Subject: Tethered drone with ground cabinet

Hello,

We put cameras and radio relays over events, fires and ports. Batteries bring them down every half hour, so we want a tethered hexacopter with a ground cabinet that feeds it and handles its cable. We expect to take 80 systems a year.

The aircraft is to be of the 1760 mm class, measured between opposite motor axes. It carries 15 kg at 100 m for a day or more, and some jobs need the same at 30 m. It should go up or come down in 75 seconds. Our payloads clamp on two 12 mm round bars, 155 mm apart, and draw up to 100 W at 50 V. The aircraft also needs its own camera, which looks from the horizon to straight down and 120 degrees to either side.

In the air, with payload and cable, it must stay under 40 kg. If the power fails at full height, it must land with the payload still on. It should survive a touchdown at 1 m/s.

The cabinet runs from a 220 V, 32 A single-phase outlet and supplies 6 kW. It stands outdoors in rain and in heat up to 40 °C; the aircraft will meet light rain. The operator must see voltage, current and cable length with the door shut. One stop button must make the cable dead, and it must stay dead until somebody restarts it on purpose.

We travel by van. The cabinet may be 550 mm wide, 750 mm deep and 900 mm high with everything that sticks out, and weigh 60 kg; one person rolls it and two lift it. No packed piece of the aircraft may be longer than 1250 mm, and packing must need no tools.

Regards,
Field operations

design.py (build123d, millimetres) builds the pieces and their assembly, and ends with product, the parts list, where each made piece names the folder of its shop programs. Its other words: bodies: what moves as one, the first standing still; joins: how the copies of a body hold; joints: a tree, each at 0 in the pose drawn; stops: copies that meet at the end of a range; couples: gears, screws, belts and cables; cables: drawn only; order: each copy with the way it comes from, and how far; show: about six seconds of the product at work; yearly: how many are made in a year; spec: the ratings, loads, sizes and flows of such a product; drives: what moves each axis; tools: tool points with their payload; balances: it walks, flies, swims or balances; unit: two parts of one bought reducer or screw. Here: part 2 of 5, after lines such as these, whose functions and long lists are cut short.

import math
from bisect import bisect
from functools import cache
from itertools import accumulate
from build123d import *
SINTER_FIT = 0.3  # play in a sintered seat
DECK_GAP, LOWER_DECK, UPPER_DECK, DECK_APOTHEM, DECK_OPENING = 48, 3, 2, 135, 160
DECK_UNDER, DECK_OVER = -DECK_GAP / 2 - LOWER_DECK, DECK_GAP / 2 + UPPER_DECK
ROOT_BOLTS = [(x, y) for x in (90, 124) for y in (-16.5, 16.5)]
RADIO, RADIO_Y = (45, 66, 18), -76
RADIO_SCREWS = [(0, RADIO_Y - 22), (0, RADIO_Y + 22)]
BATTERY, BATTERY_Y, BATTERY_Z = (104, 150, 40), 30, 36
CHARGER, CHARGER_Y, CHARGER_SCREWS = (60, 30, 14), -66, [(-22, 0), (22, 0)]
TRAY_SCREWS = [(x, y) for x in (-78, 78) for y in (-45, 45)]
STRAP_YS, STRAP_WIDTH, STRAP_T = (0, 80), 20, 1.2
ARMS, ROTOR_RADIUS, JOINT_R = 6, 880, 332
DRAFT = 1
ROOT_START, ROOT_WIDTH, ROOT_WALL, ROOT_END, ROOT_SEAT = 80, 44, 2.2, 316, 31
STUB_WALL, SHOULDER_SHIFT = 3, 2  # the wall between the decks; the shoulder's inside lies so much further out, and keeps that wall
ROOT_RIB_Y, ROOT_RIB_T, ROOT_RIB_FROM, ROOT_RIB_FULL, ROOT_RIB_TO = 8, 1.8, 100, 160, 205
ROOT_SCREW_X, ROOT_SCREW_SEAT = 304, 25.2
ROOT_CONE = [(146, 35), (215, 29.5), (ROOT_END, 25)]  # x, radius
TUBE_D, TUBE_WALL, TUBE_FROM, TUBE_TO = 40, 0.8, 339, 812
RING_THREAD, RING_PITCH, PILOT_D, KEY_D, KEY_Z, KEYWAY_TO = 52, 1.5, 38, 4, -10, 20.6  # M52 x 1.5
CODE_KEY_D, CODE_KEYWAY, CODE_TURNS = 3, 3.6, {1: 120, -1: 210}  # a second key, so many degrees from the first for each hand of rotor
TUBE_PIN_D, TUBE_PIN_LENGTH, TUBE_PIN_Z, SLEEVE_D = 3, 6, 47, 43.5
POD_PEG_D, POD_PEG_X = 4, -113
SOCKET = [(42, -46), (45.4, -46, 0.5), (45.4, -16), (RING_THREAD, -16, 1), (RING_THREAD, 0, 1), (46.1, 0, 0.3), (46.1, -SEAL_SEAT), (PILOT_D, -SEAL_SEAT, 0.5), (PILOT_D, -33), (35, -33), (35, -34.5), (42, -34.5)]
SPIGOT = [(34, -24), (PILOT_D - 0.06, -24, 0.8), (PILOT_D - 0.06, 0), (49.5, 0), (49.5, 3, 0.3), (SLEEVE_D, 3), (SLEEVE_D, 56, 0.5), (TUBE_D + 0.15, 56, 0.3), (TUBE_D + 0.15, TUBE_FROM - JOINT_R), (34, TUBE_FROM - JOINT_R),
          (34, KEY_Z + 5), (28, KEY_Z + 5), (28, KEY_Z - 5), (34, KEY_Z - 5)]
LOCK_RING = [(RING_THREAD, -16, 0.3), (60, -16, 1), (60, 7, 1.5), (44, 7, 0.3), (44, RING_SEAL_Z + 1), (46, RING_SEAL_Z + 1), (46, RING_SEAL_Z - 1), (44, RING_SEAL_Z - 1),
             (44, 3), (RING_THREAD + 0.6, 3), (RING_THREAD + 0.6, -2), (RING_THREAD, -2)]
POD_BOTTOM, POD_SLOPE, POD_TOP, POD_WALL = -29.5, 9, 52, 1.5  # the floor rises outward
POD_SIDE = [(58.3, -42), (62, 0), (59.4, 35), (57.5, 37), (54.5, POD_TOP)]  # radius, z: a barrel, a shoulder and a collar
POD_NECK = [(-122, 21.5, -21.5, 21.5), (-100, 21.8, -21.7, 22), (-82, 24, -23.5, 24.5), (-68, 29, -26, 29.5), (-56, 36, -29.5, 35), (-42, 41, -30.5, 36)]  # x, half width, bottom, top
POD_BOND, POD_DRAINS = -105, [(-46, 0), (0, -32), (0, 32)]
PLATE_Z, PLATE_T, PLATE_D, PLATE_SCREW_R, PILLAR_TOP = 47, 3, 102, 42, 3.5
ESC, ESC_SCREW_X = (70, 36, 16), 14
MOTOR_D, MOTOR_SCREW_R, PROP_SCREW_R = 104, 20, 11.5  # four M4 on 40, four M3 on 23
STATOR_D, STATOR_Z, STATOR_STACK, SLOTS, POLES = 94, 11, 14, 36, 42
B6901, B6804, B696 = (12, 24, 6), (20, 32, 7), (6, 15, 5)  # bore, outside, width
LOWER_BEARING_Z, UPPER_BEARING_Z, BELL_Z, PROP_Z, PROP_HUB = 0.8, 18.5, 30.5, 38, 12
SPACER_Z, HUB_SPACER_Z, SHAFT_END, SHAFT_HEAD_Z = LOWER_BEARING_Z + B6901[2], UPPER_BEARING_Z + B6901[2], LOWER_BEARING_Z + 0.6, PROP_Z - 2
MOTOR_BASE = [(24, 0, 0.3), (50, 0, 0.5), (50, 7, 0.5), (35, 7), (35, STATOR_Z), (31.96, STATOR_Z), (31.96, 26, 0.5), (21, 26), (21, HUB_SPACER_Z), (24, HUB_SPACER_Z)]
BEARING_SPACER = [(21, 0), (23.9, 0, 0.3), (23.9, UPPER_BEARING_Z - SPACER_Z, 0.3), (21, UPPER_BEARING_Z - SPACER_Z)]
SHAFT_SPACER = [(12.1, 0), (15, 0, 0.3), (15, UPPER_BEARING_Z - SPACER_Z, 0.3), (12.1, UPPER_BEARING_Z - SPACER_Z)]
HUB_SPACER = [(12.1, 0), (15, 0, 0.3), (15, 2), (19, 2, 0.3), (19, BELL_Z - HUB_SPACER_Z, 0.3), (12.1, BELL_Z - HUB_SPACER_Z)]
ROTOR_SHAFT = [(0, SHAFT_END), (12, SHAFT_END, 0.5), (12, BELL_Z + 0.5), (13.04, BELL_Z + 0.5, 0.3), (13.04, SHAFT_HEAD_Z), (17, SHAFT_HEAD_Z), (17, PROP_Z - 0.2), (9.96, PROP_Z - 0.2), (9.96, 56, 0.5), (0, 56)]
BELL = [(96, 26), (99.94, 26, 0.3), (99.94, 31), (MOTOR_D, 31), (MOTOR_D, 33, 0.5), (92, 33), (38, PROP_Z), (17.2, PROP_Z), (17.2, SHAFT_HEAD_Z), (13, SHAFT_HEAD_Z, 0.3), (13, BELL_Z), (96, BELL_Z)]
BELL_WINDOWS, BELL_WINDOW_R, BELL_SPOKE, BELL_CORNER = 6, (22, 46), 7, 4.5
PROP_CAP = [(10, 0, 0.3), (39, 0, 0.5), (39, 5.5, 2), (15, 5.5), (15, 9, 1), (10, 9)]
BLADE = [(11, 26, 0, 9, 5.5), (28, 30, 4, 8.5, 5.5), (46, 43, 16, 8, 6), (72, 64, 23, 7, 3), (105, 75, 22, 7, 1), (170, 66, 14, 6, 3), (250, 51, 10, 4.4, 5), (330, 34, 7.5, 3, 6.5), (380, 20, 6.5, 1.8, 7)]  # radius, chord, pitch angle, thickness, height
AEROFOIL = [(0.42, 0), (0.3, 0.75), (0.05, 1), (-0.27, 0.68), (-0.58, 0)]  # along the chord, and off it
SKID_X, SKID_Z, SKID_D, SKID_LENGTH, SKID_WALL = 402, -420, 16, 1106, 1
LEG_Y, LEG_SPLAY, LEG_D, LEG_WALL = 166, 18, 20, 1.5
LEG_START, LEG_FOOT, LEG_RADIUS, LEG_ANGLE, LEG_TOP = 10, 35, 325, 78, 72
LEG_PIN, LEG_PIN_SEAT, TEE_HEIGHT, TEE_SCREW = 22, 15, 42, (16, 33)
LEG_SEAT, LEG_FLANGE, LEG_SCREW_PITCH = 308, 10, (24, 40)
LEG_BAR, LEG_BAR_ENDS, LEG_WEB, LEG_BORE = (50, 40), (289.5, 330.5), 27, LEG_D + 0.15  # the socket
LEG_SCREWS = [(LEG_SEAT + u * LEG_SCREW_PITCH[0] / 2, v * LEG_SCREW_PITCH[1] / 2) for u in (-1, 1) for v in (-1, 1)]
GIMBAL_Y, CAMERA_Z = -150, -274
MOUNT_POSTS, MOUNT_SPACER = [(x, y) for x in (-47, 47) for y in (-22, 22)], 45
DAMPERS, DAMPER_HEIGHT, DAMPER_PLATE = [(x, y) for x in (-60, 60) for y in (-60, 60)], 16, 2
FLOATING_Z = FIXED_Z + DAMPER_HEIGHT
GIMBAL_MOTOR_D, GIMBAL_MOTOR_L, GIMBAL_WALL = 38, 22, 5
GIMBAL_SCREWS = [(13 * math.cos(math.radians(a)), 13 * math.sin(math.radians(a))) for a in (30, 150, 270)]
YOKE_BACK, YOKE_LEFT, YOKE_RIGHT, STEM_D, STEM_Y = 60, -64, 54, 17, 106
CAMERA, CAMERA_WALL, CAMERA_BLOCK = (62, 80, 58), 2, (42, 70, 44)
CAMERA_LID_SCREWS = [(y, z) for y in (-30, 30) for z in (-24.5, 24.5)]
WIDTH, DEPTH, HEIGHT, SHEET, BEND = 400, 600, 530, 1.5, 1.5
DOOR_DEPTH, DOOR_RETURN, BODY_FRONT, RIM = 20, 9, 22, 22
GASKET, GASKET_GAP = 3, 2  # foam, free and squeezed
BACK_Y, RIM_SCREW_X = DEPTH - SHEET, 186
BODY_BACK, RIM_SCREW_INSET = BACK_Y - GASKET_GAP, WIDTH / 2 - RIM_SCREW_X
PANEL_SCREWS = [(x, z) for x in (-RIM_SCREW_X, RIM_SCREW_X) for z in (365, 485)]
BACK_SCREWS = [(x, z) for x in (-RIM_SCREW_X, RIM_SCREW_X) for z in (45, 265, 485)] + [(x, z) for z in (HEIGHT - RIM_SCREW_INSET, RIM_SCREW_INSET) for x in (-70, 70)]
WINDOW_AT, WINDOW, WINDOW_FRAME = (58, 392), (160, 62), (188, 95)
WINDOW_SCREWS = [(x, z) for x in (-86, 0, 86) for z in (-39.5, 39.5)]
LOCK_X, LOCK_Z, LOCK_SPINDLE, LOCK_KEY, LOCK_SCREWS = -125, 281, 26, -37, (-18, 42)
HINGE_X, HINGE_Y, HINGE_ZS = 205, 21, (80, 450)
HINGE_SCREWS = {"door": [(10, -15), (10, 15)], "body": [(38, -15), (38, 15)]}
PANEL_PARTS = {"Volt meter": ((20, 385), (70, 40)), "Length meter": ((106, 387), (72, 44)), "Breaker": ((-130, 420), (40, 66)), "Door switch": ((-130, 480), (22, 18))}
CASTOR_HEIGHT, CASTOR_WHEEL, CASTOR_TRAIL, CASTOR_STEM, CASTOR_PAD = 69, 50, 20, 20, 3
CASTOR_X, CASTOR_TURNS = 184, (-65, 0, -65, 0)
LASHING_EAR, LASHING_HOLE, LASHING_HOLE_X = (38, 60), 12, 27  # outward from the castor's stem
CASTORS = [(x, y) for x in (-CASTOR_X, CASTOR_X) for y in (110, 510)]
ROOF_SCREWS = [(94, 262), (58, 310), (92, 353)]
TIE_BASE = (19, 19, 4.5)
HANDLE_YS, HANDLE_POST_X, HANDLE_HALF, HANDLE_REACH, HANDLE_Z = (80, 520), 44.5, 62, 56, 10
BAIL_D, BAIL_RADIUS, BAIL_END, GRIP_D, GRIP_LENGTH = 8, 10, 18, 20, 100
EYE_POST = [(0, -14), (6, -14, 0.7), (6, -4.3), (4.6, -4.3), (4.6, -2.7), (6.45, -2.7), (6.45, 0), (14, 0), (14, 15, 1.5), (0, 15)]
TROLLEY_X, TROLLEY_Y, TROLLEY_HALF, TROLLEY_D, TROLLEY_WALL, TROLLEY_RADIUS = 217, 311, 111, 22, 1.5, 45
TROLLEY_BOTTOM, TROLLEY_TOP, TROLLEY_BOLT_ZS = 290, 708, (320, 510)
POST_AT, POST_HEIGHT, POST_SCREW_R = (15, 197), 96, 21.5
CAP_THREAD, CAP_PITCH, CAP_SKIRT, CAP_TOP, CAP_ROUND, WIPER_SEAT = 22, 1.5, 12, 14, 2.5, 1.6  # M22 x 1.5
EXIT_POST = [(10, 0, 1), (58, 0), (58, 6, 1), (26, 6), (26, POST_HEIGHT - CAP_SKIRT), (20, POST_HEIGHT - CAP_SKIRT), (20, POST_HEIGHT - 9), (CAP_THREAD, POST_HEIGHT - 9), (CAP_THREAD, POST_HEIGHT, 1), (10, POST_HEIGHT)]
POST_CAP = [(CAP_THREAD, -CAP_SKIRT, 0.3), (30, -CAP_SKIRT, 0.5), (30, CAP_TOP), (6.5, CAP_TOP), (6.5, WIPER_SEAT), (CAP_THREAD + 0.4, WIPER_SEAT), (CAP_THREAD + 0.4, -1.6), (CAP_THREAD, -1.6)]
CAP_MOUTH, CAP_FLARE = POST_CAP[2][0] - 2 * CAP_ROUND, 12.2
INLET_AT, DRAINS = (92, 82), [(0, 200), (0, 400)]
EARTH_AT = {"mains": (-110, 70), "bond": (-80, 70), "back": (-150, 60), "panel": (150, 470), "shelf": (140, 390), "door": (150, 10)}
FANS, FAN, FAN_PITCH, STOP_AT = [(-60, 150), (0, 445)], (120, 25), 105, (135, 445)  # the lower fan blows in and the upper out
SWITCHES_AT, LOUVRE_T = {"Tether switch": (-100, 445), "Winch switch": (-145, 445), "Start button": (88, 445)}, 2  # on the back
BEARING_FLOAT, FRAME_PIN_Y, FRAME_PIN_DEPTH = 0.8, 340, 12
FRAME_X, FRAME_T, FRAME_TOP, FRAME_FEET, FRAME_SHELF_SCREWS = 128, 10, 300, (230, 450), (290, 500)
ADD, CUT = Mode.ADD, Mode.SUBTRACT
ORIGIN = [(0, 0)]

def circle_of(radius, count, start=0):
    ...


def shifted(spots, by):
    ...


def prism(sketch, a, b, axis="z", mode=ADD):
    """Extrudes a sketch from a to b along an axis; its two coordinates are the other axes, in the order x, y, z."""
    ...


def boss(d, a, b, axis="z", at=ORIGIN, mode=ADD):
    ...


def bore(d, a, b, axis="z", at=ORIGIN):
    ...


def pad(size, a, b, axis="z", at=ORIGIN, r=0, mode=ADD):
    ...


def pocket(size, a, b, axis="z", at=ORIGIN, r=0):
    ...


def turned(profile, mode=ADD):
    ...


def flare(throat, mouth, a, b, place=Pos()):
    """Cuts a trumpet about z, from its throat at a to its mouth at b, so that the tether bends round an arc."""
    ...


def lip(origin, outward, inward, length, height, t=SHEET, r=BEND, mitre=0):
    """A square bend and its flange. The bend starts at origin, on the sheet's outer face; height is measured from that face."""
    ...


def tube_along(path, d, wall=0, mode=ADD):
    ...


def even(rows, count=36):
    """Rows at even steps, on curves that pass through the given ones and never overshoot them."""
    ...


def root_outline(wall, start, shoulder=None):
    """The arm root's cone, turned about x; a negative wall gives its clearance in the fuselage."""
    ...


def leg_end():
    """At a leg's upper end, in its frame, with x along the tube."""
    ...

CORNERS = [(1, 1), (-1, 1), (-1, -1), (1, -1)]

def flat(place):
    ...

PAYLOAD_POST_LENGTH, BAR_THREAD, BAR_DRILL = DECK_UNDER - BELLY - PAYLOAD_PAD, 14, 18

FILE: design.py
def make_radio():
    with BuildPart() as unit:
        pad(RADIO, -RADIO[2], 0, at=[(0, RADIO_Y)], r=3)
        pocket((2.5, 70), -RADIO[2], -RADIO[2] + 3, at=[(x, RADIO_Y) for x in range(-15, 16, 5)])
        bore(3, -7, 0, at=RADIO_SCREWS)
    return unit.part


def make_battery_tray():
    w, l, _ = BATTERY
    with BuildPart() as tray:
        pad((w + 5, l + 5), BATTERY_Z - 2, BATTERY_Z + 8, at=[(0, BATTERY_Y)], r=4)
        pad((2 * TRAY_SCREWS[-1][0] + 12, 12), BATTERY_Z - 2, BATTERY_Z + 2, at=[(0, y) for _, y in TRAY_SCREWS[:2]], r=5)
        pad((CHARGER[0] + 4, CHARGER[1] + 12), BATTERY_Z - 2, BATTERY_Z, at=[(0, CHARGER_Y + 4)], r=3)
        bore(3.4, BATTERY_Z - 2, BATTERY_Z, at=shifted(CHARGER_SCREWS, (0, CHARGER_Y)))
        boss(12, DECK_OVER, BATTERY_Z, at=TRAY_SCREWS)
        pocket((w + 1, l + 1), BATTERY_Z, BATTERY_Z + 8, at=[(0, BATTERY_Y)], r=2)
        pocket((34, 52), BATTERY_Z - 2, BATTERY_Z, at=[(x, BATTERY_Y + y) for x in (-23, 23) for y in (-36, 36)], r=6)
        pocket((8, STRAP_WIDTH + 2), BATTERY_Z - 2, BATTERY_Z + 8, at=[(x, y) for x in (-w / 2 - 4, w / 2 + 4) for y in STRAP_YS])
        bore(4.5, DECK_OVER, BATTERY_Z + 2, at=TRAY_SCREWS)
    return tray.part


def make_charger():
    with BuildPart() as unit:
        pad(CHARGER, 0, CHARGER[2], r=2)
        pocket((2.5, CHARGER[1]), CHARGER[2] - 3, CHARGER[2], at=[(x, 0) for x in range(-25, 26, 5)])
        bore(3, 0, 7, at=CHARGER_SCREWS)
    return unit.part


def make_battery():
    with BuildPart() as pack:
        pad(BATTERY, 0, BATTERY[2])
        fillet(pack.edges(), 3)
    return pack.part


@cache
def make_strap():
    w, _, h = BATTERY
    with BuildPart() as strap:
        pad((w + 2 * STRAP_T, h + 2 + 2 * STRAP_T), -STRAP_WIDTH / 2, STRAP_WIDTH / 2, "y", [(0, h / 2 - 1)], r=STRAP_T)
        pocket((w, h + 2), -STRAP_WIDTH / 2, STRAP_WIDTH / 2, "y", [(0, h / 2 - 1)])
    return strap.part


# ================================================================ arm
def drafted(sketch, level, height, draft=DRAFT, mode=ADD):
    """Grows from a level along z, and narrows as it goes; a negative draft widens it."""
    extrude(Plane.XY.offset(level) * sketch, amount=abs(height), dir=(0, 0, math.copysign(1, height)), taper=draft, mode=mode)


def posts(d, level, height, draft, at, mode=ADD):
    for spot in at:
        with BuildSketch() as circle:
            with Locations(spot):
                Circle(d / 2)
        drafted(circle.sketch, level, height, draft, mode)


def half_of(shape, side):
    return shape & Solid.make_box(800, 400, 100, Plane((-400, -200, min(0, 100 * side))))


def root_form(depth):
    """The upper half of the root, from its outside (depth 0) to its inside (1): the cone, and the stub that lies between the decks."""
    wall, shift, (x, r) = depth * STUB_WALL, depth * SHOULDER_SHIFT, ROOT_CONE[0]
    with BuildPart() as form:
        with BuildSketch() as stub:
            with Locations(((ROOT_START + x) / 2 - wall, 0)):
                Rectangle(x - ROOT_START, ROOT_WIDTH - 2 * wall)
        drafted(stub.sketch, 0, DECK_GAP / 2 - wall)
        add(half_of(root_outline(depth * ROOT_WALL, (DECK_APOTHEM + shift, 21 - wall), (x + shift, r - wall)), 1))
    return form.part


@cache
def make_root_shell():
    """Two are bonded and screwed round the socket, and bolted between the decks."""
    # two ribs carry the arm's moment past the shoulder, and the loom runs between them
    high = ROOT_CONE[0][1] + 1
    with BuildPart() as ribs:
        for way in (-1, 1):
            with BuildSketch() as rib:
                with Locations(((ROOT_RIB_FROM + ROOT_RIB_TO) / 2, way * ROOT_RIB_Y)):
                    Rectangle(ROOT_RIB_TO - ROOT_RIB_FROM, ROOT_RIB_T - 0.4)
            drafted(rib.sketch, 0, high, -0.55)
        with BuildSketch() as run_out:
            Polygon((ROOT_RIB_FULL, -1), (ROOT_RIB_TO + 1, -1), (ROOT_RIB_TO + 1, high - 4), align=None)
        prism(run_out.sketch, -ROOT_WIDTH / 2, ROOT_WIDTH / 2, "y", CUT)
        add(root_form(0.4), mode=Mode.INTERSECT)
    with BuildPart() as shell:
        add(root_form(0))
        add(root_form(1), mode=CUT)
        add(ribs.part)
        posts(8.8, 0, DECK_GAP / 2 - 1, -DRAFT, ROOT_BOLTS)
        posts(4.9, 0, DECK_GAP / 2, 0.6, ROOT_BOLTS, CUT)
        # the socket's bonded seat
        add(half_of(Solid.make_cylinder(24.5, ROOT_SEAT, Plane.YZ.offset(ROOT_END - ROOT_SEAT)), 1))
        bore(SOCKET[1][0] + 0.2, ROOT_END - ROOT_SEAT, ROOT_END, "x")
        # the screw that clocks the socket and holds the shell down on it
        bore(8.4, ROOT_SCREW_SEAT, high, at=[(ROOT_SCREW_X, 0)])
        bore(4.1, 0, high, at=[(ROOT_SCREW_X, 0)])
    return shell.part


@cache
def make_arm_socket(hand):
    """An arm of the other hand stops on its second key, 10 short, with its contacts open."""
    with BuildPart() as socket:
        turned(SOCKET)
        with BuildSketch() as keyways:
            for width, turn in ((KEY_D + 0.1, 0), (CODE_KEYWAY, CODE_TURNS[hand])):
                with PolarLocations(KEYWAY_TO - 2, 1, start_angle=turn):
                    Rectangle(4, width)
        prism(keyways.sketch, SOCKET[0][1], 0, mode=CUT)
        bore(4, -RING_THREAD, RING_THREAD, "y", [(0, ROOT_SCREW_X - JOINT_R)])
    return socket.part


@cache
def make_arm_spigot():
    """The second key goes in one of two holes. Two pins clock the tube and back up its bond."""
    with BuildPart() as spigot:
        turned(SPIGOT)
        bore(KEY_D - 0.03, 10, 25, "x", [(0, KEY_Z)])
        with Locations(*[Rot(0, 0, turn) * Pos(PILOT_D / 2, 0, KEY_Z) for turn in CODE_TURNS.values()]):
            Cylinder((CODE_KEY_D - 0.03) / 2, 16, rotation=(0, 90, 0), mode=CUT)
        bore(TUBE_PIN_D - 0.03, -SLEEVE_D, SLEEVE_D, "y", [(0, TUBE_PIN_Z)])
    return spigot.part


@cache
def make_lock_ring():
    """Knurled; it draws the spigot's flange onto the socket. The O-ring in its lip drags on the spigot, so that it doesn't shake loose."""
    with BuildPart() as ring:
        turned(LOCK_RING)
    return ring.part


CONTACTS = [(4, (0, -6)), (5, (0, 6))]  # minus and plus


@cache
def make_arm_receptacle():
    """Its rib fits the wide keyway only; its contacts float in their holes."""
    with BuildPart() as receptacle:
        boss(PILOT_D - 0.1, -33, -24.5)
        pad((3, KEY_D), -33, -24.5, at=[(KEYWAY_TO - 1.7, 0)])
        for d, spot in CONTACTS:
            bore(d + 0.6, -32, -24.5, at=[spot])
    return receptacle.part


@cache
def make_arm_plug():
    """The slot in its tail takes the inner end of the arm's key."""
    tail = SPIGOT[-2][0] - 0.2
    with BuildPart() as plug:
        boss(SPIGOT[0][0] - 0.1, -24, -15)
        boss(tail, -15, KEY_Z + 2)
        pocket((4, KEY_D + 0.1), KEY_Z - 3, KEY_Z + 2, at=[(tail / 2, 0)])
        for d, spot in CONTACTS:
            boss(d, -31, -24, at=[spot])
    return plug.part


TUBE_HOLES = [(TUBE_PIN_D + 0.1, JOINT_R + TUBE_PIN_Z - TUBE_FROM), (POD_PEG_D + 0.1, ROTOR_RADIUS + POD_PEG_X - TUBE_FROM)]


@cache
def make_arm_tube():
    """Its cross holes are drilled in one jig, and set the rotor's axis square to the spigot's key."""
    with BuildPart() as tube:
        boss(TUBE_D, 0, TUBE_TO - TUBE_FROM)
        bore(TUBE_D - 2 * TUBE_WALL, 0, TUBE_TO - TUBE_FROM)
        for d, z in TUBE_HOLES:
            bore(d, -TUBE_D, TUBE_D, "y", [(0, z)])
    return tube.part


POD_FLOOR = Pos(0, 0, POD_BOTTOM) * Rot(0, -POD_SLOPE, 0)


def barrel(wall):
    foot, waist, shoulder, collar, top = [(r - wall, z) for r, z in POD_SIDE]
    with BuildPart() as body:
        with BuildSketch(Plane.XZ):
            with BuildLine():
                ThreePointArc(foot, waist, shoulder)
                Polyline(shoulder, collar, top, (0, POD_TOP), (0, foot[1]), foot)
            make_face()
        revolve(axis=Axis.Z)
        split(bisect_by=Plane(POD_FLOOR).offset(wall))
        fillet(body.faces().filter_by(GeomType.PLANE).sort_by(Axis.Z)[0].edges(), 5 - wall)
    return body.part


PLATE_SCREWS = circle_of(PLATE_SCREW_R, 4, 45)
ESC_SCREWS = [(-ESC_SCREW_X, 0), (ESC_SCREW_X, 0)]


def pod_form(side, wall=0, start=POD_NECK[0][0]):
    """The pod above (side 1) or below the arm's axis, a wall further in: the barrel, and the neck that flares into it."""
    with BuildPart() as form:
        for x, half, bottom, top in even(POD_NECK, 10):
            if x >= start - 0.01:
                with BuildSketch(Plane.YZ.offset(x)):
                    Ellipse(half - wall, (top if side > 0 else -bottom) - wall)
        loft()
        add(barrel(wall))
    return half_of(form.part, side)


def pod_shell(side):
    """The tube is bonded in the neck, where a peg clocks and holds it, and stops in a bulkhead."""
    tube_end = TUBE_TO - ROTOR_RADIUS
    with BuildPart() as bulkhead:
        with BuildSketch() as strip:
            with Locations((tube_end, 0)):
                Rectangle(2.4, 90)
        drafted(strip.sketch, 0, 40 * side, -0.6)
        add(pod_form(side, POD_WALL / 2), mode=Mode.INTERSECT)
    with BuildPart() as shell:
        add(pod_form(side))
        add(pod_form(side, POD_WALL, POD_BOND), mode=CUT)
        add(bulkhead.part)
        bore(TUBE_D + 0.2, POD_NECK[0][0], tube_end, "x")
        bore(TUBE_D - 4, tube_end, tube_end + 3, "x")
        boss(POD_PEG_D, side * (TUBE_D / 2 - 1.4), side * (TUBE_D / 2 + 0.5), at=[(POD_PEG_X, 0)])
    return shell.part


@cache
def make_pod_cowl():
    """Bonded on the bowl."""
    return pod_shell(1)


@cache
def make_pod_bowl():
    """Four hollow pillars carry the motor plate; their ribs rise past the rim and locate the cowl"""
    depth = PLATE_Z - POD_SIDE[0][1]
    with BuildPart() as pillars:
        for k in range(4):
            with BuildSketch() as rib:
                with PolarLocations(56, 1, start_angle=45 + 90 * k):
                    Rectangle(20, 1)
            drafted(rib.sketch, 6, -46, -0.55)
        add(half_of(barrel(POD_WALL + 0.1), 1) + half_of(barrel(POD_WALL / 2), -1), mode=Mode.INTERSECT)
        posts(11, PLATE_Z, -depth, -DRAFT, PLATE_SCREWS)
        split(bisect_by=Plane(POD_FLOOR).offset(POD_WALL / 2))
    with BuildPart() as bowl:
        add(pod_shell(-1))
        add(pillars.part)
        posts(7.8, PLATE_Z - PILLAR_TOP, -depth, -DRAFT, PLATE_SCREWS, CUT)
        bore(4.4, 0, PLATE_Z, at=PLATE_SCREWS)
        bore(3.6, POD_SIDE[0][1], -20, at=[flat(POD_FLOOR * Pos(*spot, POD_WALL / 2)) for spot in ESC_SCREWS])
        bore(6, POD_SIDE[0][1], -20, at=POD_DRAINS)
    return bowl.part


@cache
def make_esc():
    with BuildPart() as unit:
        pad(ESC, 0, ESC[2], r=3)
        pocket((60, 2.5), ESC[2] - 4, ESC[2], at=[(0, y) for y in range(-12, 13, 6)])
        bore(3, 0, 7, at=ESC_SCREWS)
    return unit.part


# ================================================================ rotor drive
MOTOR_SCREWS, PROP_SCREWS = circle_of(MOTOR_SCREW_R, 4, 45), circle_of(PROP_SCREW_R, 4, 45)


@cache
def make_motor_plate():
    """It carries the wave washer that holds the bearings up against the base's lip."""
    with BuildPart() as plate:
        with BuildSketch(Plane.XY.offset(-PLATE_T)):
            Circle(PLATE_D / 2)
            with PolarLocations(PLATE_D / 2 + 3, 4):
                Circle(27, mode=CUT)
        extrude(amount=PLATE_T)
        for d, spots in ((18, ORIGIN), (4.5, MOTOR_SCREWS), (5.4, PLATE_SCREWS)):
            bore(d, -PLATE_T, 0, at=spots)
    return plate.part


@cache
def make_motor_base():
    with BuildPart() as base:
        turned(MOTOR_BASE)
        bore(4, 0, 7, at=MOTOR_SCREWS)
    return base.part


@cache
def make_bearing_spacer():
    with BuildPart() as spacer:
        turned(BEARING_SPACER)
    return spacer.part


@cache
def make_shaft_spacer():
    """The shaft's screw clamps both inner rings over it."""
    with BuildPart() as spacer:
        turned(SHAFT_SPACER)
    return spacer.part


@cache
def make_hub_spacer():
    with BuildPart() as spacer:
        turned(HUB_SPACER)
    return spacer.part


@cache
def make_bearing_spring(outside, inside, gap):
    """A wave washer, drawn 0.2 into the outer ring that it presses."""
    t, r = 0.3, outside / 2 + 0.25
    rise = gap + 0.2 - t
    with BuildPart() as washer:
        with BuildSketch() as wave:
            with BuildLine():
                Polyline(*[(x * r / 6, z + lift) for lift, way in ((0, 1), (t, -1)) for x, z in [(-6, 0), (-4, 0), (-1, rise), (1, rise), (4, 0), (6, 0)][::way]], close=True)
            make_face()
        prism(wave.sketch, -r, r, "y")
        boss(outside, 0, 2, mode=Mode.INTERSECT)
        bore(inside, 0, 2)
    return washer.part


@cache
def make_stator():
    """36 wound teeth on a spoked carrier."""
    with BuildPart() as stator:
        with BuildSketch(Plane.XY.offset(STATOR_Z)):
            Circle(35)
            Circle(31, mode=CUT)
            Circle(18)
            with PolarLocations(24.5, 6):
                Rectangle(15, 3)
            with PolarLocations(STATOR_D / 2 - 6.6, SLOTS):
                Rectangle(13, 5.6)
            Circle(16, mode=CUT)
        extrude(amount=STATOR_STACK)
        with BuildSketch(Plane.XY.offset(STATOR_Z - 2.5)):
            with PolarLocations(40.5, SLOTS):
                Rectangle(9, 5.6)
        extrude(amount=STATOR_STACK + 5)
    return stator.part


@cache
def make_magnet_ring():
    with BuildPart() as ring:
        boss(MOTOR_D, 8, 31)
        bore(100, 8, 31)
        with BuildSketch(Plane.XY.offset(STATOR_Z)):
            with PolarLocations(STATOR_D / 2 + 2, POLES):
                Rectangle(3, 5.6)
        extrude(amount=STATOR_STACK)
    return ring.part


@cache
def make_rotor_shaft():
    """Its head takes the thrust from the bell, and its screw clamps bell, spacers and inner rings; the torque passes from bell to propeller without it."""
    with BuildPart() as shaft:
        turned(ROTOR_SHAFT)
        bore(5, SHAFT_END, SHAFT_END + BAR_THREAD)
        bore(4.2, SHAFT_END, SHAFT_END + BAR_DRILL)
    return shaft.part


def bell_windows():
    with BuildSketch() as windows:
        Circle(BELL_WINDOW_R[1])
        Circle(BELL_WINDOW_R[0], mode=CUT)
        with PolarLocations(30, BELL_WINDOWS):
            Rectangle(40, BELL_SPOKE, mode=CUT)
        fillet(windows.vertices(), BELL_CORNER)
    return windows.sketch


@cache
def make_bell():
    with BuildPart() as bell:
        turned(BELL)
        prism(bell_windows(), BELL_Z, PROP_Z, mode=CUT)
        bore(3, BELL_Z, PROP_Z, at=PROP_SCREWS)
    return bell.part


@cache
def make_propeller(hand):
    """30 x 10 inch; hand 1 turns anticlockwise seen from above. Hub: 10 pilot, four M3 on 23."""
    with BuildPart() as blade:
        for r, chord, angle, thick, z in even(BLADE, 24):
            with BuildSketch(Plane.YZ.offset(r)):
                with BuildLine():
                    place = Pos(0, z) * Rot(0, 0, hand * angle)
                    for bulge in (0.65, -0.35):
                        add(Edge.make_spline([(place * Pos(hand * u * chord, v * bulge * thick)).position for u, v in AEROFOIL], parameters=[0, 0.14, 0.38, 0.69, 1]))
                make_face()
        loft()
    with BuildPart() as propeller:
        boss(40, 0, PROP_HUB)
        bore(10, 0, PROP_HUB)
        bore(3.2, 0, PROP_HUB, at=PROP_SCREWS)
        with PolarLocations(0, 2):
            add(blade.part)
    return propeller.part


@cache
def make_propeller_cap():
    with BuildPart() as cap:
        turned(PROP_CAP)
        bore(3.3, 0, 6, at=PROP_SCREWS)
    return cap.part


# ================================================================ landing gear
@cache
def make_leg():
    """It is the landing gear's spring: 1 m/s at 31 kg bends it to 420 MPa, of the 500 that it bears."""
    with BuildPart() as leg:
        with BuildLine(Plane.XZ) as path:
            foot = Line((0, LEG_START), (0, LEG_START + LEG_FOOT))
            bow = CenterArc((LEG_RADIUS, LEG_START + LEG_FOOT), LEG_RADIUS, 180, -LEG_ANGLE)
            Line(bow @ 1, bow @ 1 + (bow % 1) * LEG_TOP)
        tube_along(path.wire(), LEG_D, LEG_WALL)
        with Locations(leg_end() * Pos(-LEG_PIN, 0, 0)):
            Cylinder(2.1, 30, mode=CUT)
    return leg.part


@cache
def make_leg_socket():
    """Under the lower deck, in the leg's frame; its ends are square to the leg"""
    (width, depth), top, pin = LEG_BAR, DECK_UNDER - SKID_Z, leg_end() * Pos(-LEG_PIN, 0, 0)
    lean = depth / 2 * math.tan(math.radians(90 - LEG_ANGLE))
    with BuildPart() as socket:
        with BuildSketch() as side:
            a, b = LEG_BAR_ENDS
            Polygon((a + lean, top - depth), (b + lean, top - depth), (b - lean, top), (a - lean, top), align=None)
        prism(side.sketch, -width / 2, width / 2, "y")
        pocket((2 * depth, width), top - depth, top - LEG_FLANGE, at=[(LEG_SEAT, way * (LEG_WEB + width) / 2) for way in (-1, 1)])
        bore(4, top - LEG_FLANGE, top, at=LEG_SCREWS)
        with Locations(pin):
            Cylinder(LEG_BORE / 2, 2 * depth, rotation=(0, 90, 0), mode=CUT)
            Cylinder(2, 2 * depth, mode=CUT)
        for d, height in ((4.3, 0), (8, LEG_PIN_SEAT)):
            with Locations(pin * Pos(0, 0, height + depth / 2)):
                Cylinder(d / 2, depth, mode=CUT)
    return socket.part


@cache
def make_leg_block():
    """Between the decks over each socket, so that the leg's moment goes into both of them"""
    along, across = LEG_SCREW_PITCH
    with BuildPart() as block:
        boss(9, 0, DECK_GAP, at=LEG_SCREWS)
        pad((along, 3), 0, DECK_GAP, at=[(LEG_SEAT, -across / 2), (LEG_SEAT, across / 2)])
        pad((2, across), 0, DECK_GAP, at=[(LEG_SEAT + along / 2, 0)])
        bore(4.5, 0, DECK_GAP, at=LEG_SCREWS)
    return block.part


@cache
def make_skid_tee():
    """Bonded on the skid, which lies along x; its slit mouth clamps the leg."""
    with BuildPart() as tee:
        boss(SKID_D + 5, -20, 20, "x")
        turned([(0, 0), (19, 0), (25, 10), (25, TEE_HEIGHT, 0.5), (0, TEE_HEIGHT)])
        pad((12, 11), -5, 5, "y", [(TEE_SCREW[0] - 1, TEE_SCREW[1])], r=3)
        bore(SKID_D + SINTER_FIT, -20, 20, "x")
        bore(LEG_D + 0.1, LEG_START, TEE_HEIGHT)
        pocket((16, 1.2), 18, TEE_HEIGHT, at=[(15, 0)])
        bore(3.3, -5, 5, "y", [TEE_SCREW])
    return tee.part


@cache
def make_skid():
    with BuildPart() as skid:
        boss(SKID_D, -SKID_LENGTH / 2, SKID_LENGTH / 2)
        bore(SKID_D - 2 * SKID_WALL, -SKID_LENGTH / 2, SKID_LENGTH / 2)
    return skid.part


@cache
def make_skid_cap():
    with BuildPart() as cap:
        turned([(SKID_D - 0.2, -14), (SKID_D + 2.4, -14), (SKID_D + 2.4, 3, 1.8), (0, 3), (0, 0), (SKID_D - 0.2, 0)])
    return cap.part


# ================================================================ gimbal
def damper_plate(size):
    with BuildSketch() as outline:
        RectangleRounded(*size, 8)
        with PolarLocations(math.hypot(*DAMPERS[0]) - 25, 4, start_angle=45):
            SlotCenterToCenter(50, 24)
        with Locations(*DAMPERS):
            Circle(4, mode=CUT)
    return outline.sketch


def make_fixed_plate():
    with BuildPart() as plate:
        prism(damper_plate((108, 120)), -DAMPER_PLATE, 0)
        bore(66, -DAMPER_PLATE, 0)
        bore(3.4, -DAMPER_PLATE, 0, at=MOUNT_POSTS)
    return plate.part


def make_floating_plate():
    with BuildPart() as plate:
        prism(damper_plate((80, 120)), 0, DAMPER_PLATE)
        bore(10, 0, DAMPER_PLATE)
        bore(2.8, 0, DAMPER_PLATE, at=GIMBAL_SCREWS)
    return plate.part


@cache
def make_damper():
    """A hollow rubber ball, buttoned through both plates."""
    h, t = DAMPER_HEIGHT, DAMPER_PLATE
    with BuildPart() as ball:
        turned([(4, -t - 2), (12, -t - 2, 1), (12, -t), (8, -t), (8, 0), (16, 0), (22, 3), (24, h / 2), (22, h - 3), (16, h), (8, h), (8, h + t), (12, h + t), (12, h + t + 2, 1), (4, h + t + 2), (4, h - 2), (18, h - 4), (18, 4), (4, 2)])
    return ball.part


def make_gimbal_controller():
    with BuildPart() as unit:
        pad((44, 34), 0, 10, r=3)
    return unit.part


@cache
def make_gimbal_stator():
    with BuildPart() as stator:
        turned([(12.1, 0), (GIMBAL_MOTOR_D, 0, 0.6), (GIMBAL_MOTOR_D, 11.9), (12.1, 11.9)])
        bore(2.5, 0, 7, at=GIMBAL_SCREWS)
    return stator.part


@cache
def make_gimbal_rotor():
    with BuildPart() as rotor:
        turned([(7, 1), (12, 1), (12, 12), (GIMBAL_MOTOR_D, 12), (GIMBAL_MOTOR_D, GIMBAL_MOTOR_L, 0.6), (7, GIMBAL_MOTOR_L)])
        bore(2.5, GIMBAL_MOTOR_L - 7, GIMBAL_MOTOR_L, at=GIMBAL_SCREWS)
    return rotor.part


PAN_FACE = FLOATING_Z - GIMBAL_MOTOR_L - CAMERA_Z  # above the camera's axes
ROLL_FACE = YOKE_BACK + GIMBAL_WALL + GIMBAL_MOTOR_L
BEAM_Z, ROLL_LEAD_Z = PAN_FACE - 19, 34


def make_pan_arm():
    """A hollow stem from the pan motor, round behind the camera to the roll motor."""
    with BuildPart() as arm:
        with BuildLine(Plane.YZ) as path:
            FilletPolyline((0, PAN_FACE), (0, BEAM_Z), (STEM_Y, BEAM_Z), (STEM_Y, 0), (ROLL_FACE, 0), radius=13)
        tube_along(path.wire(), STEM_D)
        boss(GIMBAL_MOTOR_D, PAN_FACE - GIMBAL_WALL, PAN_FACE)
        boss(GIMBAL_MOTOR_D, ROLL_FACE, ROLL_FACE + GIMBAL_WALL, "y")
        tube_along(path.wire(), 11, mode=CUT)
        bore(4, STEM_Y - STEM_D, STEM_Y, "y", [(0, ROLL_LEAD_Z)])
        bore(2.8, PAN_FACE - GIMBAL_WALL, PAN_FACE, at=GIMBAL_SCREWS)
        bore(2.8, ROLL_FACE, ROLL_FACE + GIMBAL_WALL, "y", GIMBAL_SCREWS)
    return arm.part

def make_yoke():
    t, back = GIMBAL_WALL, YOKE_BACK
    with BuildPart() as yoke:
        with BuildSketch(Plane.XY.offset(-12)):
            Polygon((YOKE_LEFT, 0), (YOKE_LEFT, back - 22), (-34, back), (34, back), (YOKE_RIGHT - t, back - 12), (YOKE_RIGHT - t, 0),
                    (YOKE_RIGHT, 0), (YOKE_RIGHT, back - 9), (36, back + t), (-36, back + t), (YOKE_LEFT - t, back - 19), (YOKE_LEFT - t, 0), align=None)
        extrude(amount=24)
        boss(GIMBAL_MOTOR_D, back, back + t, "y")
        boss(GIMBAL_MOTOR_D, YOKE_LEFT - t, YOKE_LEFT, "x")
        boss(24, YOKE_RIGHT - 14, YOKE_RIGHT, "x")
        bore(9, back, back + t, "y")
        bore(2.8, back, back + t, "y", GIMBAL_SCREWS)
        bore(2.8, YOKE_LEFT - t, YOKE_LEFT, "x", GIMBAL_SCREWS)
        # the bearing finds its line on the pin while its bond cures
        bore(B696[1] + SINTER_FIT, YOKE_RIGHT - 7, YOKE_RIGHT, "x")
        bore(12, YOKE_RIGHT - 14, YOKE_RIGHT, "x")
    return yoke.part


TILT_FACE = YOKE_LEFT + GIMBAL_MOTOR_L
CAMERA_SCREWS = [(0, -15), (0, 15)]


def make_camera_case():
    w, l, h = CAMERA
    wall, side = CAMERA_WALL, w / 2 - 3
    with BuildPart() as case:
        pad((l, h), -w / 2, side, "x", r=7)
        fillet(case.edges().group_by(Axis.X)[0], 3)
        boss(44, -l / 2 - 5, -l / 2 + 1, "y")
        boss(GIMBAL_MOTOR_D, TILT_FACE, -w / 2 + 1, "x")
        pocket((l - 2 * wall, h - 2 * wall), -w / 2 + wall, side, "x", r=5)
        pad((7, 5), side - 12, side, "x", [(y, z * 1.01) for y, z in CAMERA_LID_SCREWS])
        bore(1.8, side - 10, side, "x", CAMERA_LID_SCREWS)
        boss(9, -h / 2 + 1, -CAMERA_BLOCK[2] / 2, at=CAMERA_SCREWS)
        bore(3.4, -h / 2, 0, at=CAMERA_SCREWS)
        bore(33, TILT_FACE + GIMBAL_WALL, 0, "x")
        bore(9, TILT_FACE, 0, "x")
        bore(2.8, TILT_FACE, 0, "x", GIMBAL_SCREWS)
        bore(38 + SINTER_FIT, -l / 2 - 5, -l / 2 - 1, "y")
        bore(34, -l / 2 - 5, -l / 2 + wall, "y")
    return case.part


def make_camera_lid():
    w, l, h = CAMERA
    with BuildPart() as lid:
        pad((l, h), w / 2 - 3, w / 2, "x", r=7)
        chamfer(lid.edges().group_by(Axis.X)[-1], 1.5)
        boss(13, w / 2, YOKE_RIGHT - 14.5, "x")
        bore(B696[0] + SINTER_FIT, 0, YOKE_RIGHT, "x")
        bore(2.5, w / 2 - 3, w / 2, "x", CAMERA_LID_SCREWS)
    return lid.part


def make_camera_block():
    w, l, h = CAMERA_BLOCK
    with BuildPart() as block:
        pad((w, h), -l / 2 + 8, l / 2, "y", r=3)
        boss(34, -l / 2, -l / 2 + 8, "y")
        bore(28, -l / 2, -l / 2 + 2, "y")
        bore(3, -h / 2, -h / 2 + 7, at=CAMERA_SCREWS)
    return block.part


# ================================================================ cabinet
KNEE = SHEET + BEND
BODY_MIDDLE, BODY_FLAT = (BODY_FRONT + BODY_BACK) / 2, BODY_BACK - BODY_FRONT - 2 * KNEE
TROLLEY_BOLTS = [(TROLLEY_Y + way * TROLLEY_HALF, z) for way in (-1, 1) for z in TROLLEY_BOLT_ZS]
POST_SCREWS = circle_of(POST_SCREW_R, 3, 270)
HANDLE_POSTS = [(x, y) for y in HANDLE_YS for x in (-HANDLE_POST_X, HANDLE_POST_X)]
FRAME_SCREWS = [(way * (FRAME_X + FRAME_T / 2), y) for way in (-1, 1) for y in FRAME_FEET]
FRAME_PINS = [(way * (FRAME_X + FRAME_T / 2), FRAME_PIN_Y) for way in (-1, 1)]
SHELF_SCREWS = [(way * (FRAME_X + FRAME_T / 2), y) for way in (-1, 1) for y in FRAME_SHELF_SCREWS]


def hinge_screws(leaf):
    return [spot for z in HINGE_ZS for spot in shifted(HINGE_SCREWS[leaf], (0, z))]


def housing_half(way):
    """Two walls in one sheet, with rims front and back: the floor and right side (way 1), or the top and left side (way -1)."""
    level, up = (0 if way > 0 else HEIGHT), (0, 0, way)
    with BuildPart() as half:
        pad((WIDTH - KNEE, BODY_FLAT), level, level + way * SHEET, at=[(-way * KNEE / 2, BODY_MIDDLE)])
        lip((way * (WIDTH / 2 - KNEE), BODY_MIDDLE, level), (way, 0, 0), up, BODY_FLAT, HEIGHT - SHEET)
        for y, out in ((BODY_FRONT + KNEE, -1), (BODY_BACK - KNEE, 1)):
            lip((0, y, level), (0, out, 0), up, WIDTH - 2 * KNEE - 1, RIM, mitre=RIM - KNEE)
            lip((way * WIDTH / 2, y, HEIGHT / 2), (0, out, 0), (-way, 0, 0), HEIGHT - 2 * KNEE - 1, RIM, mitre=RIM - KNEE)
        bore(5.4, BODY_FRONT, BODY_FRONT + SHEET, "y", PANEL_SCREWS)
        bore(5.4, BODY_BACK - SHEET, BODY_BACK, "y", BACK_SCREWS)
    return half.part


def make_base():
    with BuildPart() as base:
        add(housing_half(1))
        bore(10.5, 0, SHEET, at=CASTORS)
        bore(5.5, 0, SHEET, at=FRAME_SCREWS)
        bore(5.3, 0, SHEET, at=FRAME_PINS)
        bore(5, 0, SHEET, at=[EARTH_AT["mains"], EARTH_AT["bond"]])
        bore(8, 0, SHEET, at=DRAINS)
        bore(6.6, WIDTH / 2 - SHEET, WIDTH / 2, "x", TROLLEY_BOLTS)
        bore(5.4, WIDTH / 2 - SHEET, WIDTH / 2, "x", hinge_screws("body"))
    return base.part


def make_hood():
    with BuildPart() as hood:
        add(housing_half(-1))
        for d, spots in ((6.6, HANDLE_POSTS), (3.4, ROOF_SCREWS), (16, [POST_AT]), (4.5, shifted(POST_SCREWS, POST_AT))):
            bore(d, HEIGHT - SHEET, HEIGHT, at=spots)
        bore(32.5, -WIDTH / 2, SHEET - WIDTH / 2, "x", [INLET_AT])
    return hood.part


@cache
def make_castor_pad():
    """Spot-welded under the floor; its ear takes a lashing strap, and ends short of the castor's pedal"""
    with BuildPart() as plate:
        pad((74, 74), 0, CASTOR_PAD, at=[(WIDTH / 2 - KNEE - CASTOR_X - 37, 0)], r=5)
        pad(LASHING_EAR, 0, CASTOR_PAD, at=[(LASHING_EAR[0] / 2, 0)], r=10)
        bore(LASHING_HOLE, 0, CASTOR_PAD, at=[(LASHING_HOLE_X, 0)])
        bore(10.5, 0, CASTOR_PAD)
    return plate.part


@cache
def make_handle_beam():
    """Spot-welded under the top, it takes a handle's pull to the side walls"""
    length, web = WIDTH - 10, 40 - 2 * KNEE
    with BuildPart() as beam:
        pad((length, web), 0, SHEET)
        for way in (-1, 1):
            lip((0, way * web / 2, 0), (0, way, 0), (0, 0, 1), length, 24)
        bore(6.6, 0, SHEET, at=[(-HANDLE_POST_X, 0), (HANDLE_POST_X, 0)])
    return beam.part


FAN_SCREWS = [(u, v) for u in (-FAN_PITCH / 2, FAN_PITCH / 2) for v in (-FAN_PITCH / 2, FAN_PITCH / 2)]


def make_back():
    """With a slotted grille for each fan, and 22 mm holes for the buttons and switches"""
    with BuildPart() as back:
        pad((WIDTH - 2, HEIGHT - 2), 0, SHEET, "y", [(0, HEIGHT / 2)], r=3)
        with BuildSketch() as grilles:
            for x, z in FANS:
                for row in range(-48, 49, 8):
                    with Locations((x, z + row)):
                        SlotOverall(2 * round(math.sqrt(56 ** 2 - row ** 2)), 5)
        prism(grilles.sketch, 0, SHEET, "y", CUT)
        bore(4.5, 0, SHEET, "y", BACK_SCREWS + [spot for fan in FANS for spot in shifted(FAN_SCREWS, fan)])
        bore(22.3, 0, SHEET, "y", [STOP_AT, *SWITCHES_AT.values()])
        bore(5, 0, SHEET, "y", [EARTH_AT["back"]])
    return back.part


def make_door():
    w, h = WIDTH - 2 * KNEE, HEIGHT - 2 * KNEE
    with BuildPart() as door:
        pad((w, h), 0, SHEET, "y", [(0, HEIGHT / 2)])
        for way in (-1, 1):
            lip((way * w / 2, 0, HEIGHT / 2), (way, 0, 0), (0, 1, 0), h - 1, DOOR_DEPTH - KNEE)
            lip((0, 0, (HEIGHT + way * h) / 2), (0, 0, way), (0, 1, 0), w - 1, DOOR_DEPTH - KNEE)
            # the returns that lie on the gasket
            lip((way * WIDTH / 2, DOOR_DEPTH - KNEE, HEIGHT / 2), (0, 1, 0), (-way, 0, 0), h - 1, DOOR_RETURN, mitre=DOOR_RETURN - KNEE)
            lip((0, DOOR_DEPTH - KNEE, (1 + way) * HEIGHT / 2), (0, 1, 0), (0, 0, -way), w - 1, DOOR_RETURN, mitre=DOOR_RETURN - KNEE)
        # reliefs, so that the punch passes between the returns
        # the corners are filled with seam sealer, which is not drawn
        pocket((DOOR_RETURN, KNEE), 0, KNEE, "y", [(sx * (WIDTH - DOOR_RETURN - 2) / 2, (HEIGHT + sz * (HEIGHT - KNEE)) / 2) for sx, sz in CORNERS])
        bore(5, 0, SHEET, at=[EARTH_AT["door"]])
        pocket(WINDOW, 0, SHEET, "y", [WINDOW_AT], r=2)
        bore(3.4, 0, SHEET, "y", shifted(WINDOW_SCREWS, WINDOW_AT))
        bore(20.4, 0, SHEET, "y", [(LOCK_X, LOCK_Z + LOCK_SPINDLE), (LOCK_X, LOCK_Z + LOCK_KEY)])
        bore(4.5, 0, SHEET, "y", [(LOCK_X, LOCK_Z + z) for z in LOCK_SCREWS])
        bore(5.4, WIDTH / 2 - SHEET, WIDTH / 2, "x", hinge_screws("door"))
    return door.part


def make_door_gasket():
    """Foam on the flat of the body's rims; the door's returns press a third into it"""
    with BuildPart() as gasket:
        pad((WIDTH - 5, HEIGHT - 5), -GASKET, 0, "y", [(0, HEIGHT / 2)], r=4)
        pocket((WIDTH - 16, HEIGHT - 16), -GASKET, 0, "y", [(0, HEIGHT / 2)], r=3)
    return gasket.part


def make_back_gasket():
    """Foam on the rear rims; the back presses a third into it"""
    with BuildPart() as gasket:
        pad((WIDTH - 2 * KNEE, HEIGHT - 2 * KNEE), 0, GASKET, "y", [(0, HEIGHT / 2)], r=4)
        pocket((WIDTH - 2 * RIM, HEIGHT - 2 * RIM), 0, GASKET, "y", [(0, HEIGHT / 2)], r=3)
        bore(4.5, 0, GASKET, "y", BACK_SCREWS)
    return gasket.part


def make_pane_gasket():
    """Foam behind the door; the pane presses a third into it"""
    with BuildPart() as gasket:
        pad(WINDOW_FRAME, 0, GASKET, "y", r=4)
        pocket(WINDOW, 0, GASKET, "y", r=2)
        bore(3.4, 0, GASKET, "y", WINDOW_SCREWS)
    return gasket.part


@cache
def make_cable_mount():
    with BuildPart() as mount:
        pad((14, 10), 0, 12, r=2)
        pocket((5, 2), -5, 5, "y", [(0, 9.5)])
        bore(3, 0, 7)
    return mount.part


@cache
def make_tie_base():
    """Stuck on a side wall, it keeps the leads away from tether, carriage and belts"""
    with BuildPart() as base:
        pad(TIE_BASE, 0, 1.5, r=2)
        pad((11, 11), 1.5, TIE_BASE[2], r=1)
        for axis in "xy":
            pocket((4, 1.6), -6, 6, axis, [(0, 2.3)])
    return base.part


def make_window_frame():
    with BuildPart() as frame:
        pad(WINDOW_FRAME, -SHEET, 0, "y", r=4)
        pocket(WINDOW, -SHEET, 0, "y", r=2)
        bore(3.4, -SHEET, 0, "y", WINDOW_SCREWS)
    return frame.part


def make_pane():
    with BuildPart() as pane:
        pad(WINDOW_FRAME, 0, 3, "y", r=4)
        bore(3.6, 0, 3, "y", WINDOW_SCREWS)
    return pane.part


def make_lock_body():
    with BuildPart() as body:
        pad((30, 98), -6, 0, "y", r=14)
        chamfer(body.edges().group_by(Axis.Y)[0], 1.5)
        boss(20, -9, 14, "y", [(0, LOCK_KEY)])
        boss(20, 0, 20, "y", [(0, LOCK_SPINDLE)])
        bore(10.1, -6, 20, "y", [(0, LOCK_SPINDLE)])
        bore(4, -5, 0, "y", [(0, z) for z in LOCK_SCREWS])
        pocket((2.2, 8), -9, 8, "y", [(0, LOCK_KEY)])
        # the stops of the quarter turn
        pad((3, 3), 18, 22.5, "y", [(-7, LOCK_SPINDLE + 3.5), (3.5, LOCK_SPINDLE - 7)])
    return body.part


def make_lock_lever():
    behind = BODY_FRONT + SHEET
    with BuildPart() as lever:
        pad((19, 60), -12, -6.1, "y", [(0, -20)], r=8)
        fillet(lever.edges().group_by(Axis.Y)[0], 2)
        boss(10, -6.1, behind, "y")
        pad((9, 4), 20.1, behind - 0.5, "y", [(-5, 0)])
        pad((7, 7), behind, behind + 2.8, "y", r=0.5)
        bore(5, behind - 7, behind + 3, "y")
    return lever.part


def make_lock_cam():
    """Its ramp draws the door in behind the left rim"""
    with BuildPart() as cam:
        pad((74, 18), 0, 3, "y", [(-28, 0)], r=5)
        pocket((7.2, 7.2), 0, 3, "y")
        for way in (-1, 1):
            with BuildSketch() as ramp:
                Polygon((0, way * 3), (2, way * 9), (0, way * 9), align=None)
            prism(ramp.sketch, -65, -30, "x", CUT)
    return cam.part


def make_key():
    """The key in its cylinder, with a ring and the spare."""
    with BuildPart() as key:
        pad((16, 7.8), -1, 1, "x", [(-2, 0)])
        pad((22, 22), -1, 1, "x", [(-20, 0)], r=8)
        with Locations((0, -22, -19)):
            Torus(13, 0.9, rotation=(90, 0, 0))
        pad((22, 24), -23, -21, "y", [(0, -41)], r=9)
        pad((7, 30), -23, -21, "y", [(0, -66)], r=2)
    return key.part


@cache
def make_hinge_leaf(leaf):
    """Half of a screw-on hinge, about its pin"""
    side, way = WIDTH / 2 - HINGE_X, 1 if leaf == "body" else -1
    screws = shifted(HINGE_SCREWS[leaf], (-HINGE_Y, 0))
    knuckles = [(-25, -10), (10, 25)] if way > 0 else [(-9.9, 9.9)]
    with BuildPart() as half:
        reach = abs(screws[0][0]) + 7
        pad((2, reach - 3.5), -25, 25, at=[(side + 1, way * (reach + 3.5) / 2)])
        for a, b in knuckles:
            boss(9, a, b)
            pad((3, 5), a, b, at=[(side + 1.5, way * 2.5)])
        boss(4.4 if way < 0 else 4.3, -25, 25, mode=ADD if way > 0 else CUT)
        bore(4.5, side, side + 2, "x", screws)
    return half.part


def make_meter_panel():
    with BuildPart() as panel:
        pad((2 * RIM_SCREW_X + 11, 160), -SHEET, 0, "y", [(0, 425)], r=3)
        bore(4.5, -SHEET, 0, "y", PANEL_SCREWS)
        bore(5, -SHEET, 0, "y", [EARTH_AT["panel"]])
        for at, (w, h) in PANEL_PARTS.values():
            pocket((w - 3.6, h - 3.6), -SHEET, 0, "y", [at], r=0.8)
    return panel.part


def make_panel_unit(name):
    """A snap-in unit, its bezel on y = 0: the meters have a display, the others a rocker or a plunger."""
    w, h = PANEL_PARTS[name][1]
    with BuildPart() as unit:
        pad((w, h), -3, 0, "y", r=1.5)
        pad((w - 4, h - 4), 0, 40, "y", r=1)
        with BuildSketch() as barbs:
            Polygon((-w / 2 + 1.3, SHEET), (w / 2 - 1.3, SHEET), (w / 2 - 2, SHEET + 5), (-w / 2 + 2, SHEET + 5), align=None)
        prism(barbs.sketch, -h / 5, h / 5)
        if name == "Volt meter":
            pocket((40, 12), -3, -2.5, "y", [(-3, -8), (-3, 8)])
            boss(6, -4, -3, "y", [(25, -8), (25, 8)])
        elif name == "Length meter":
            pocket((52, 27), -3, -2, "y")
        elif name == "Door switch":
            boss(8, 2 * SHEET - BODY_FRONT, -3, "y")
        else:
            pad((w - 12, h - 16), -8, -3, "y", r=2)
    return unit.part


@cache
def make_castor_fork():
    """Stem M10, swivel head, fork and brake pedal, trailing toward -x."""
    axle = (-CASTOR_TRAIL, CASTOR_WHEEL / 2 - CASTOR_HEIGHT)
    with BuildPart() as fork:
        with BuildSketch() as cheek:
            Polygon((16, -12), (-38, -12), (axle[0] - 9, axle[1] - 6), (axle[0] + 6, axle[1] - 6), align=None)
        prism(cheek.sketch, -13, 13, "y")
        pocket((70, 22), -CASTOR_HEIGHT, -15, at=[(-10, 0)])
        turned([(0, -12), (42, -12, 2), (42, -3, 2), (26, -3), (26, 0), (10, 0), (10, CASTOR_STEM, 1), (0, CASTOR_STEM)])
        with BuildSketch() as pedal:
            Polygon((-34, -12), (-42, -14), (-56, -14), (-56, -22), (-53, -22), (-52, -17), (-41, -17), (-34, -15), align=None)
        prism(pedal.sketch, -12, 12, "y")
        boss(8, -15, 15, "y", [axle])
    return fork.part


@cache
def make_castor_wheel():
    with BuildPart() as wheel:
        turned([(8.1, -10.8), (16, -10.8), (16, -7), (36, -7), (36, -10), (CASTOR_WHEEL, -10, 2.5), (CASTOR_WHEEL, 10, 2.5), (36, 10), (36, 7), (16, 7), (16, 10.8), (8.1, 10.8)])
    return wheel.part


@cache
def make_handle_plate():
    with BuildPart() as plate:
        pad((140, 36), 0, SHEET, r=5)
        bore(6.6, 0, SHEET, at=[(-HANDLE_POST_X, 0), (HANDLE_POST_X, 0)])
    return plate.part


@cache
def make_eye_post():
    with BuildPart() as post:
        turned(EYE_POST)
        bore(BAIL_D + 0.3, -8, 8, "x", [(0, HANDLE_Z - SHEET)])
    return post.part


@cache
def make_bail():
    end = HANDLE_HALF - BAIL_RADIUS - BAIL_END
    with BuildPart() as bail:
        with BuildLine() as path:
            FilletPolyline((-end, 0), (-HANDLE_HALF, 0), (-HANDLE_HALF, -HANDLE_REACH), (HANDLE_HALF, -HANDLE_REACH), (HANDLE_HALF, 0), (end, 0), radius=BAIL_RADIUS)
        tube_along(path.wire(), BAIL_D)
    return bail.part


@cache
def make_bail_clip():
    """Pushed on the bail's ends, inside the posts"""
    with BuildPart() as clip:
        turned([(BAIL_D - 0.08, 0), (13, 0), (13, 0.4), (BAIL_D - 0.08, 1.3)])
    return clip.part


@cache
def make_grip(outside, inside, length):
    with BuildPart() as grip:
        turned([(inside, -length / 2), (outside, -length / 2, 1), (outside, length / 2, 1), (inside, length / 2)])
    return grip.part


def make_trolley_handle():
    with BuildPart() as handle:
        with BuildLine(Plane.YZ) as path:
            FilletPolyline((-TROLLEY_HALF, TROLLEY_BOTTOM), (-TROLLEY_HALF, TROLLEY_TOP), (TROLLEY_HALF, TROLLEY_TOP), (TROLLEY_HALF, TROLLEY_BOTTOM), radius=TROLLEY_RADIUS)
        tube_along(path.wire(), TROLLEY_D, TROLLEY_WALL)
        bore(6.5, -12, 12, "x", shifted(TROLLEY_BOLTS, (-TROLLEY_Y, 0)))
    return handle.part


@cache
def make_trolley_collar():
    foot = WIDTH / 2 - TROLLEY_X
    with BuildPart() as collar:
        boss(TROLLEY_D + 5, -18, 18)
        pad((-foot, 24), -18, 18, at=[(foot / 2, 0)])
        boss(13, 0, 14.5, "x")
        bore(TROLLEY_D + 0.3, -18, 18)
        bore(6.5, foot, 15, "x")
    return collar.part


@cache
def make_tube_plug():
    """In the trolley handle's lower ends"""
    shank = TROLLEY_D - 2 * TROLLEY_WALL + 0.2
    with BuildPart() as plug:
        turned([(0, -3), (TROLLEY_D, -3, 1.5), (TROLLEY_D, 0), (shank, 0), (shank, 12, 1), (14, 12), (14, 0), (0, 0)])
    return plug.part


def make_exit_post():
    with BuildPart() as post:
        turned(EXIT_POST)
        bore(4.5, 0, 6, at=POST_SCREWS)
    return post.part


def make_post_cap():
    """The wearing eye that the tether leaves by, bent three diameters at the least. It screws on the post, over the wiper."""
    with BuildPart() as cap:
        turned(POST_CAP)
        fillet(cap.edges().filter_by(GeomType.CIRCLE).group_by(Axis.Z)[-1].sort_by(SortBy.RADIUS)[-1], CAP_ROUND)
        flare(POST_CAP[3][0], CAP_MOUTH, CAP_TOP - CAP_FLARE, CAP_TOP)
    return cap.part


def make_inlet():
    with BuildPart() as inlet:
        turned([(0, -22), (32, -22), (32, 0), (46, 0), (46, 4, 1), (38, 4), (38, 9), (42, 9), (42, 18, 2), (0, 18)])
    return inlet.part


def make_stop_button():
    with BuildPart() as button:
        turned([(0, -42), (22, -42), (22, 0), (29, 0), (29, 10), (20, 10), (20, 16), (40, 16), (40, 28, 5), (0, 28)])
    return button.part
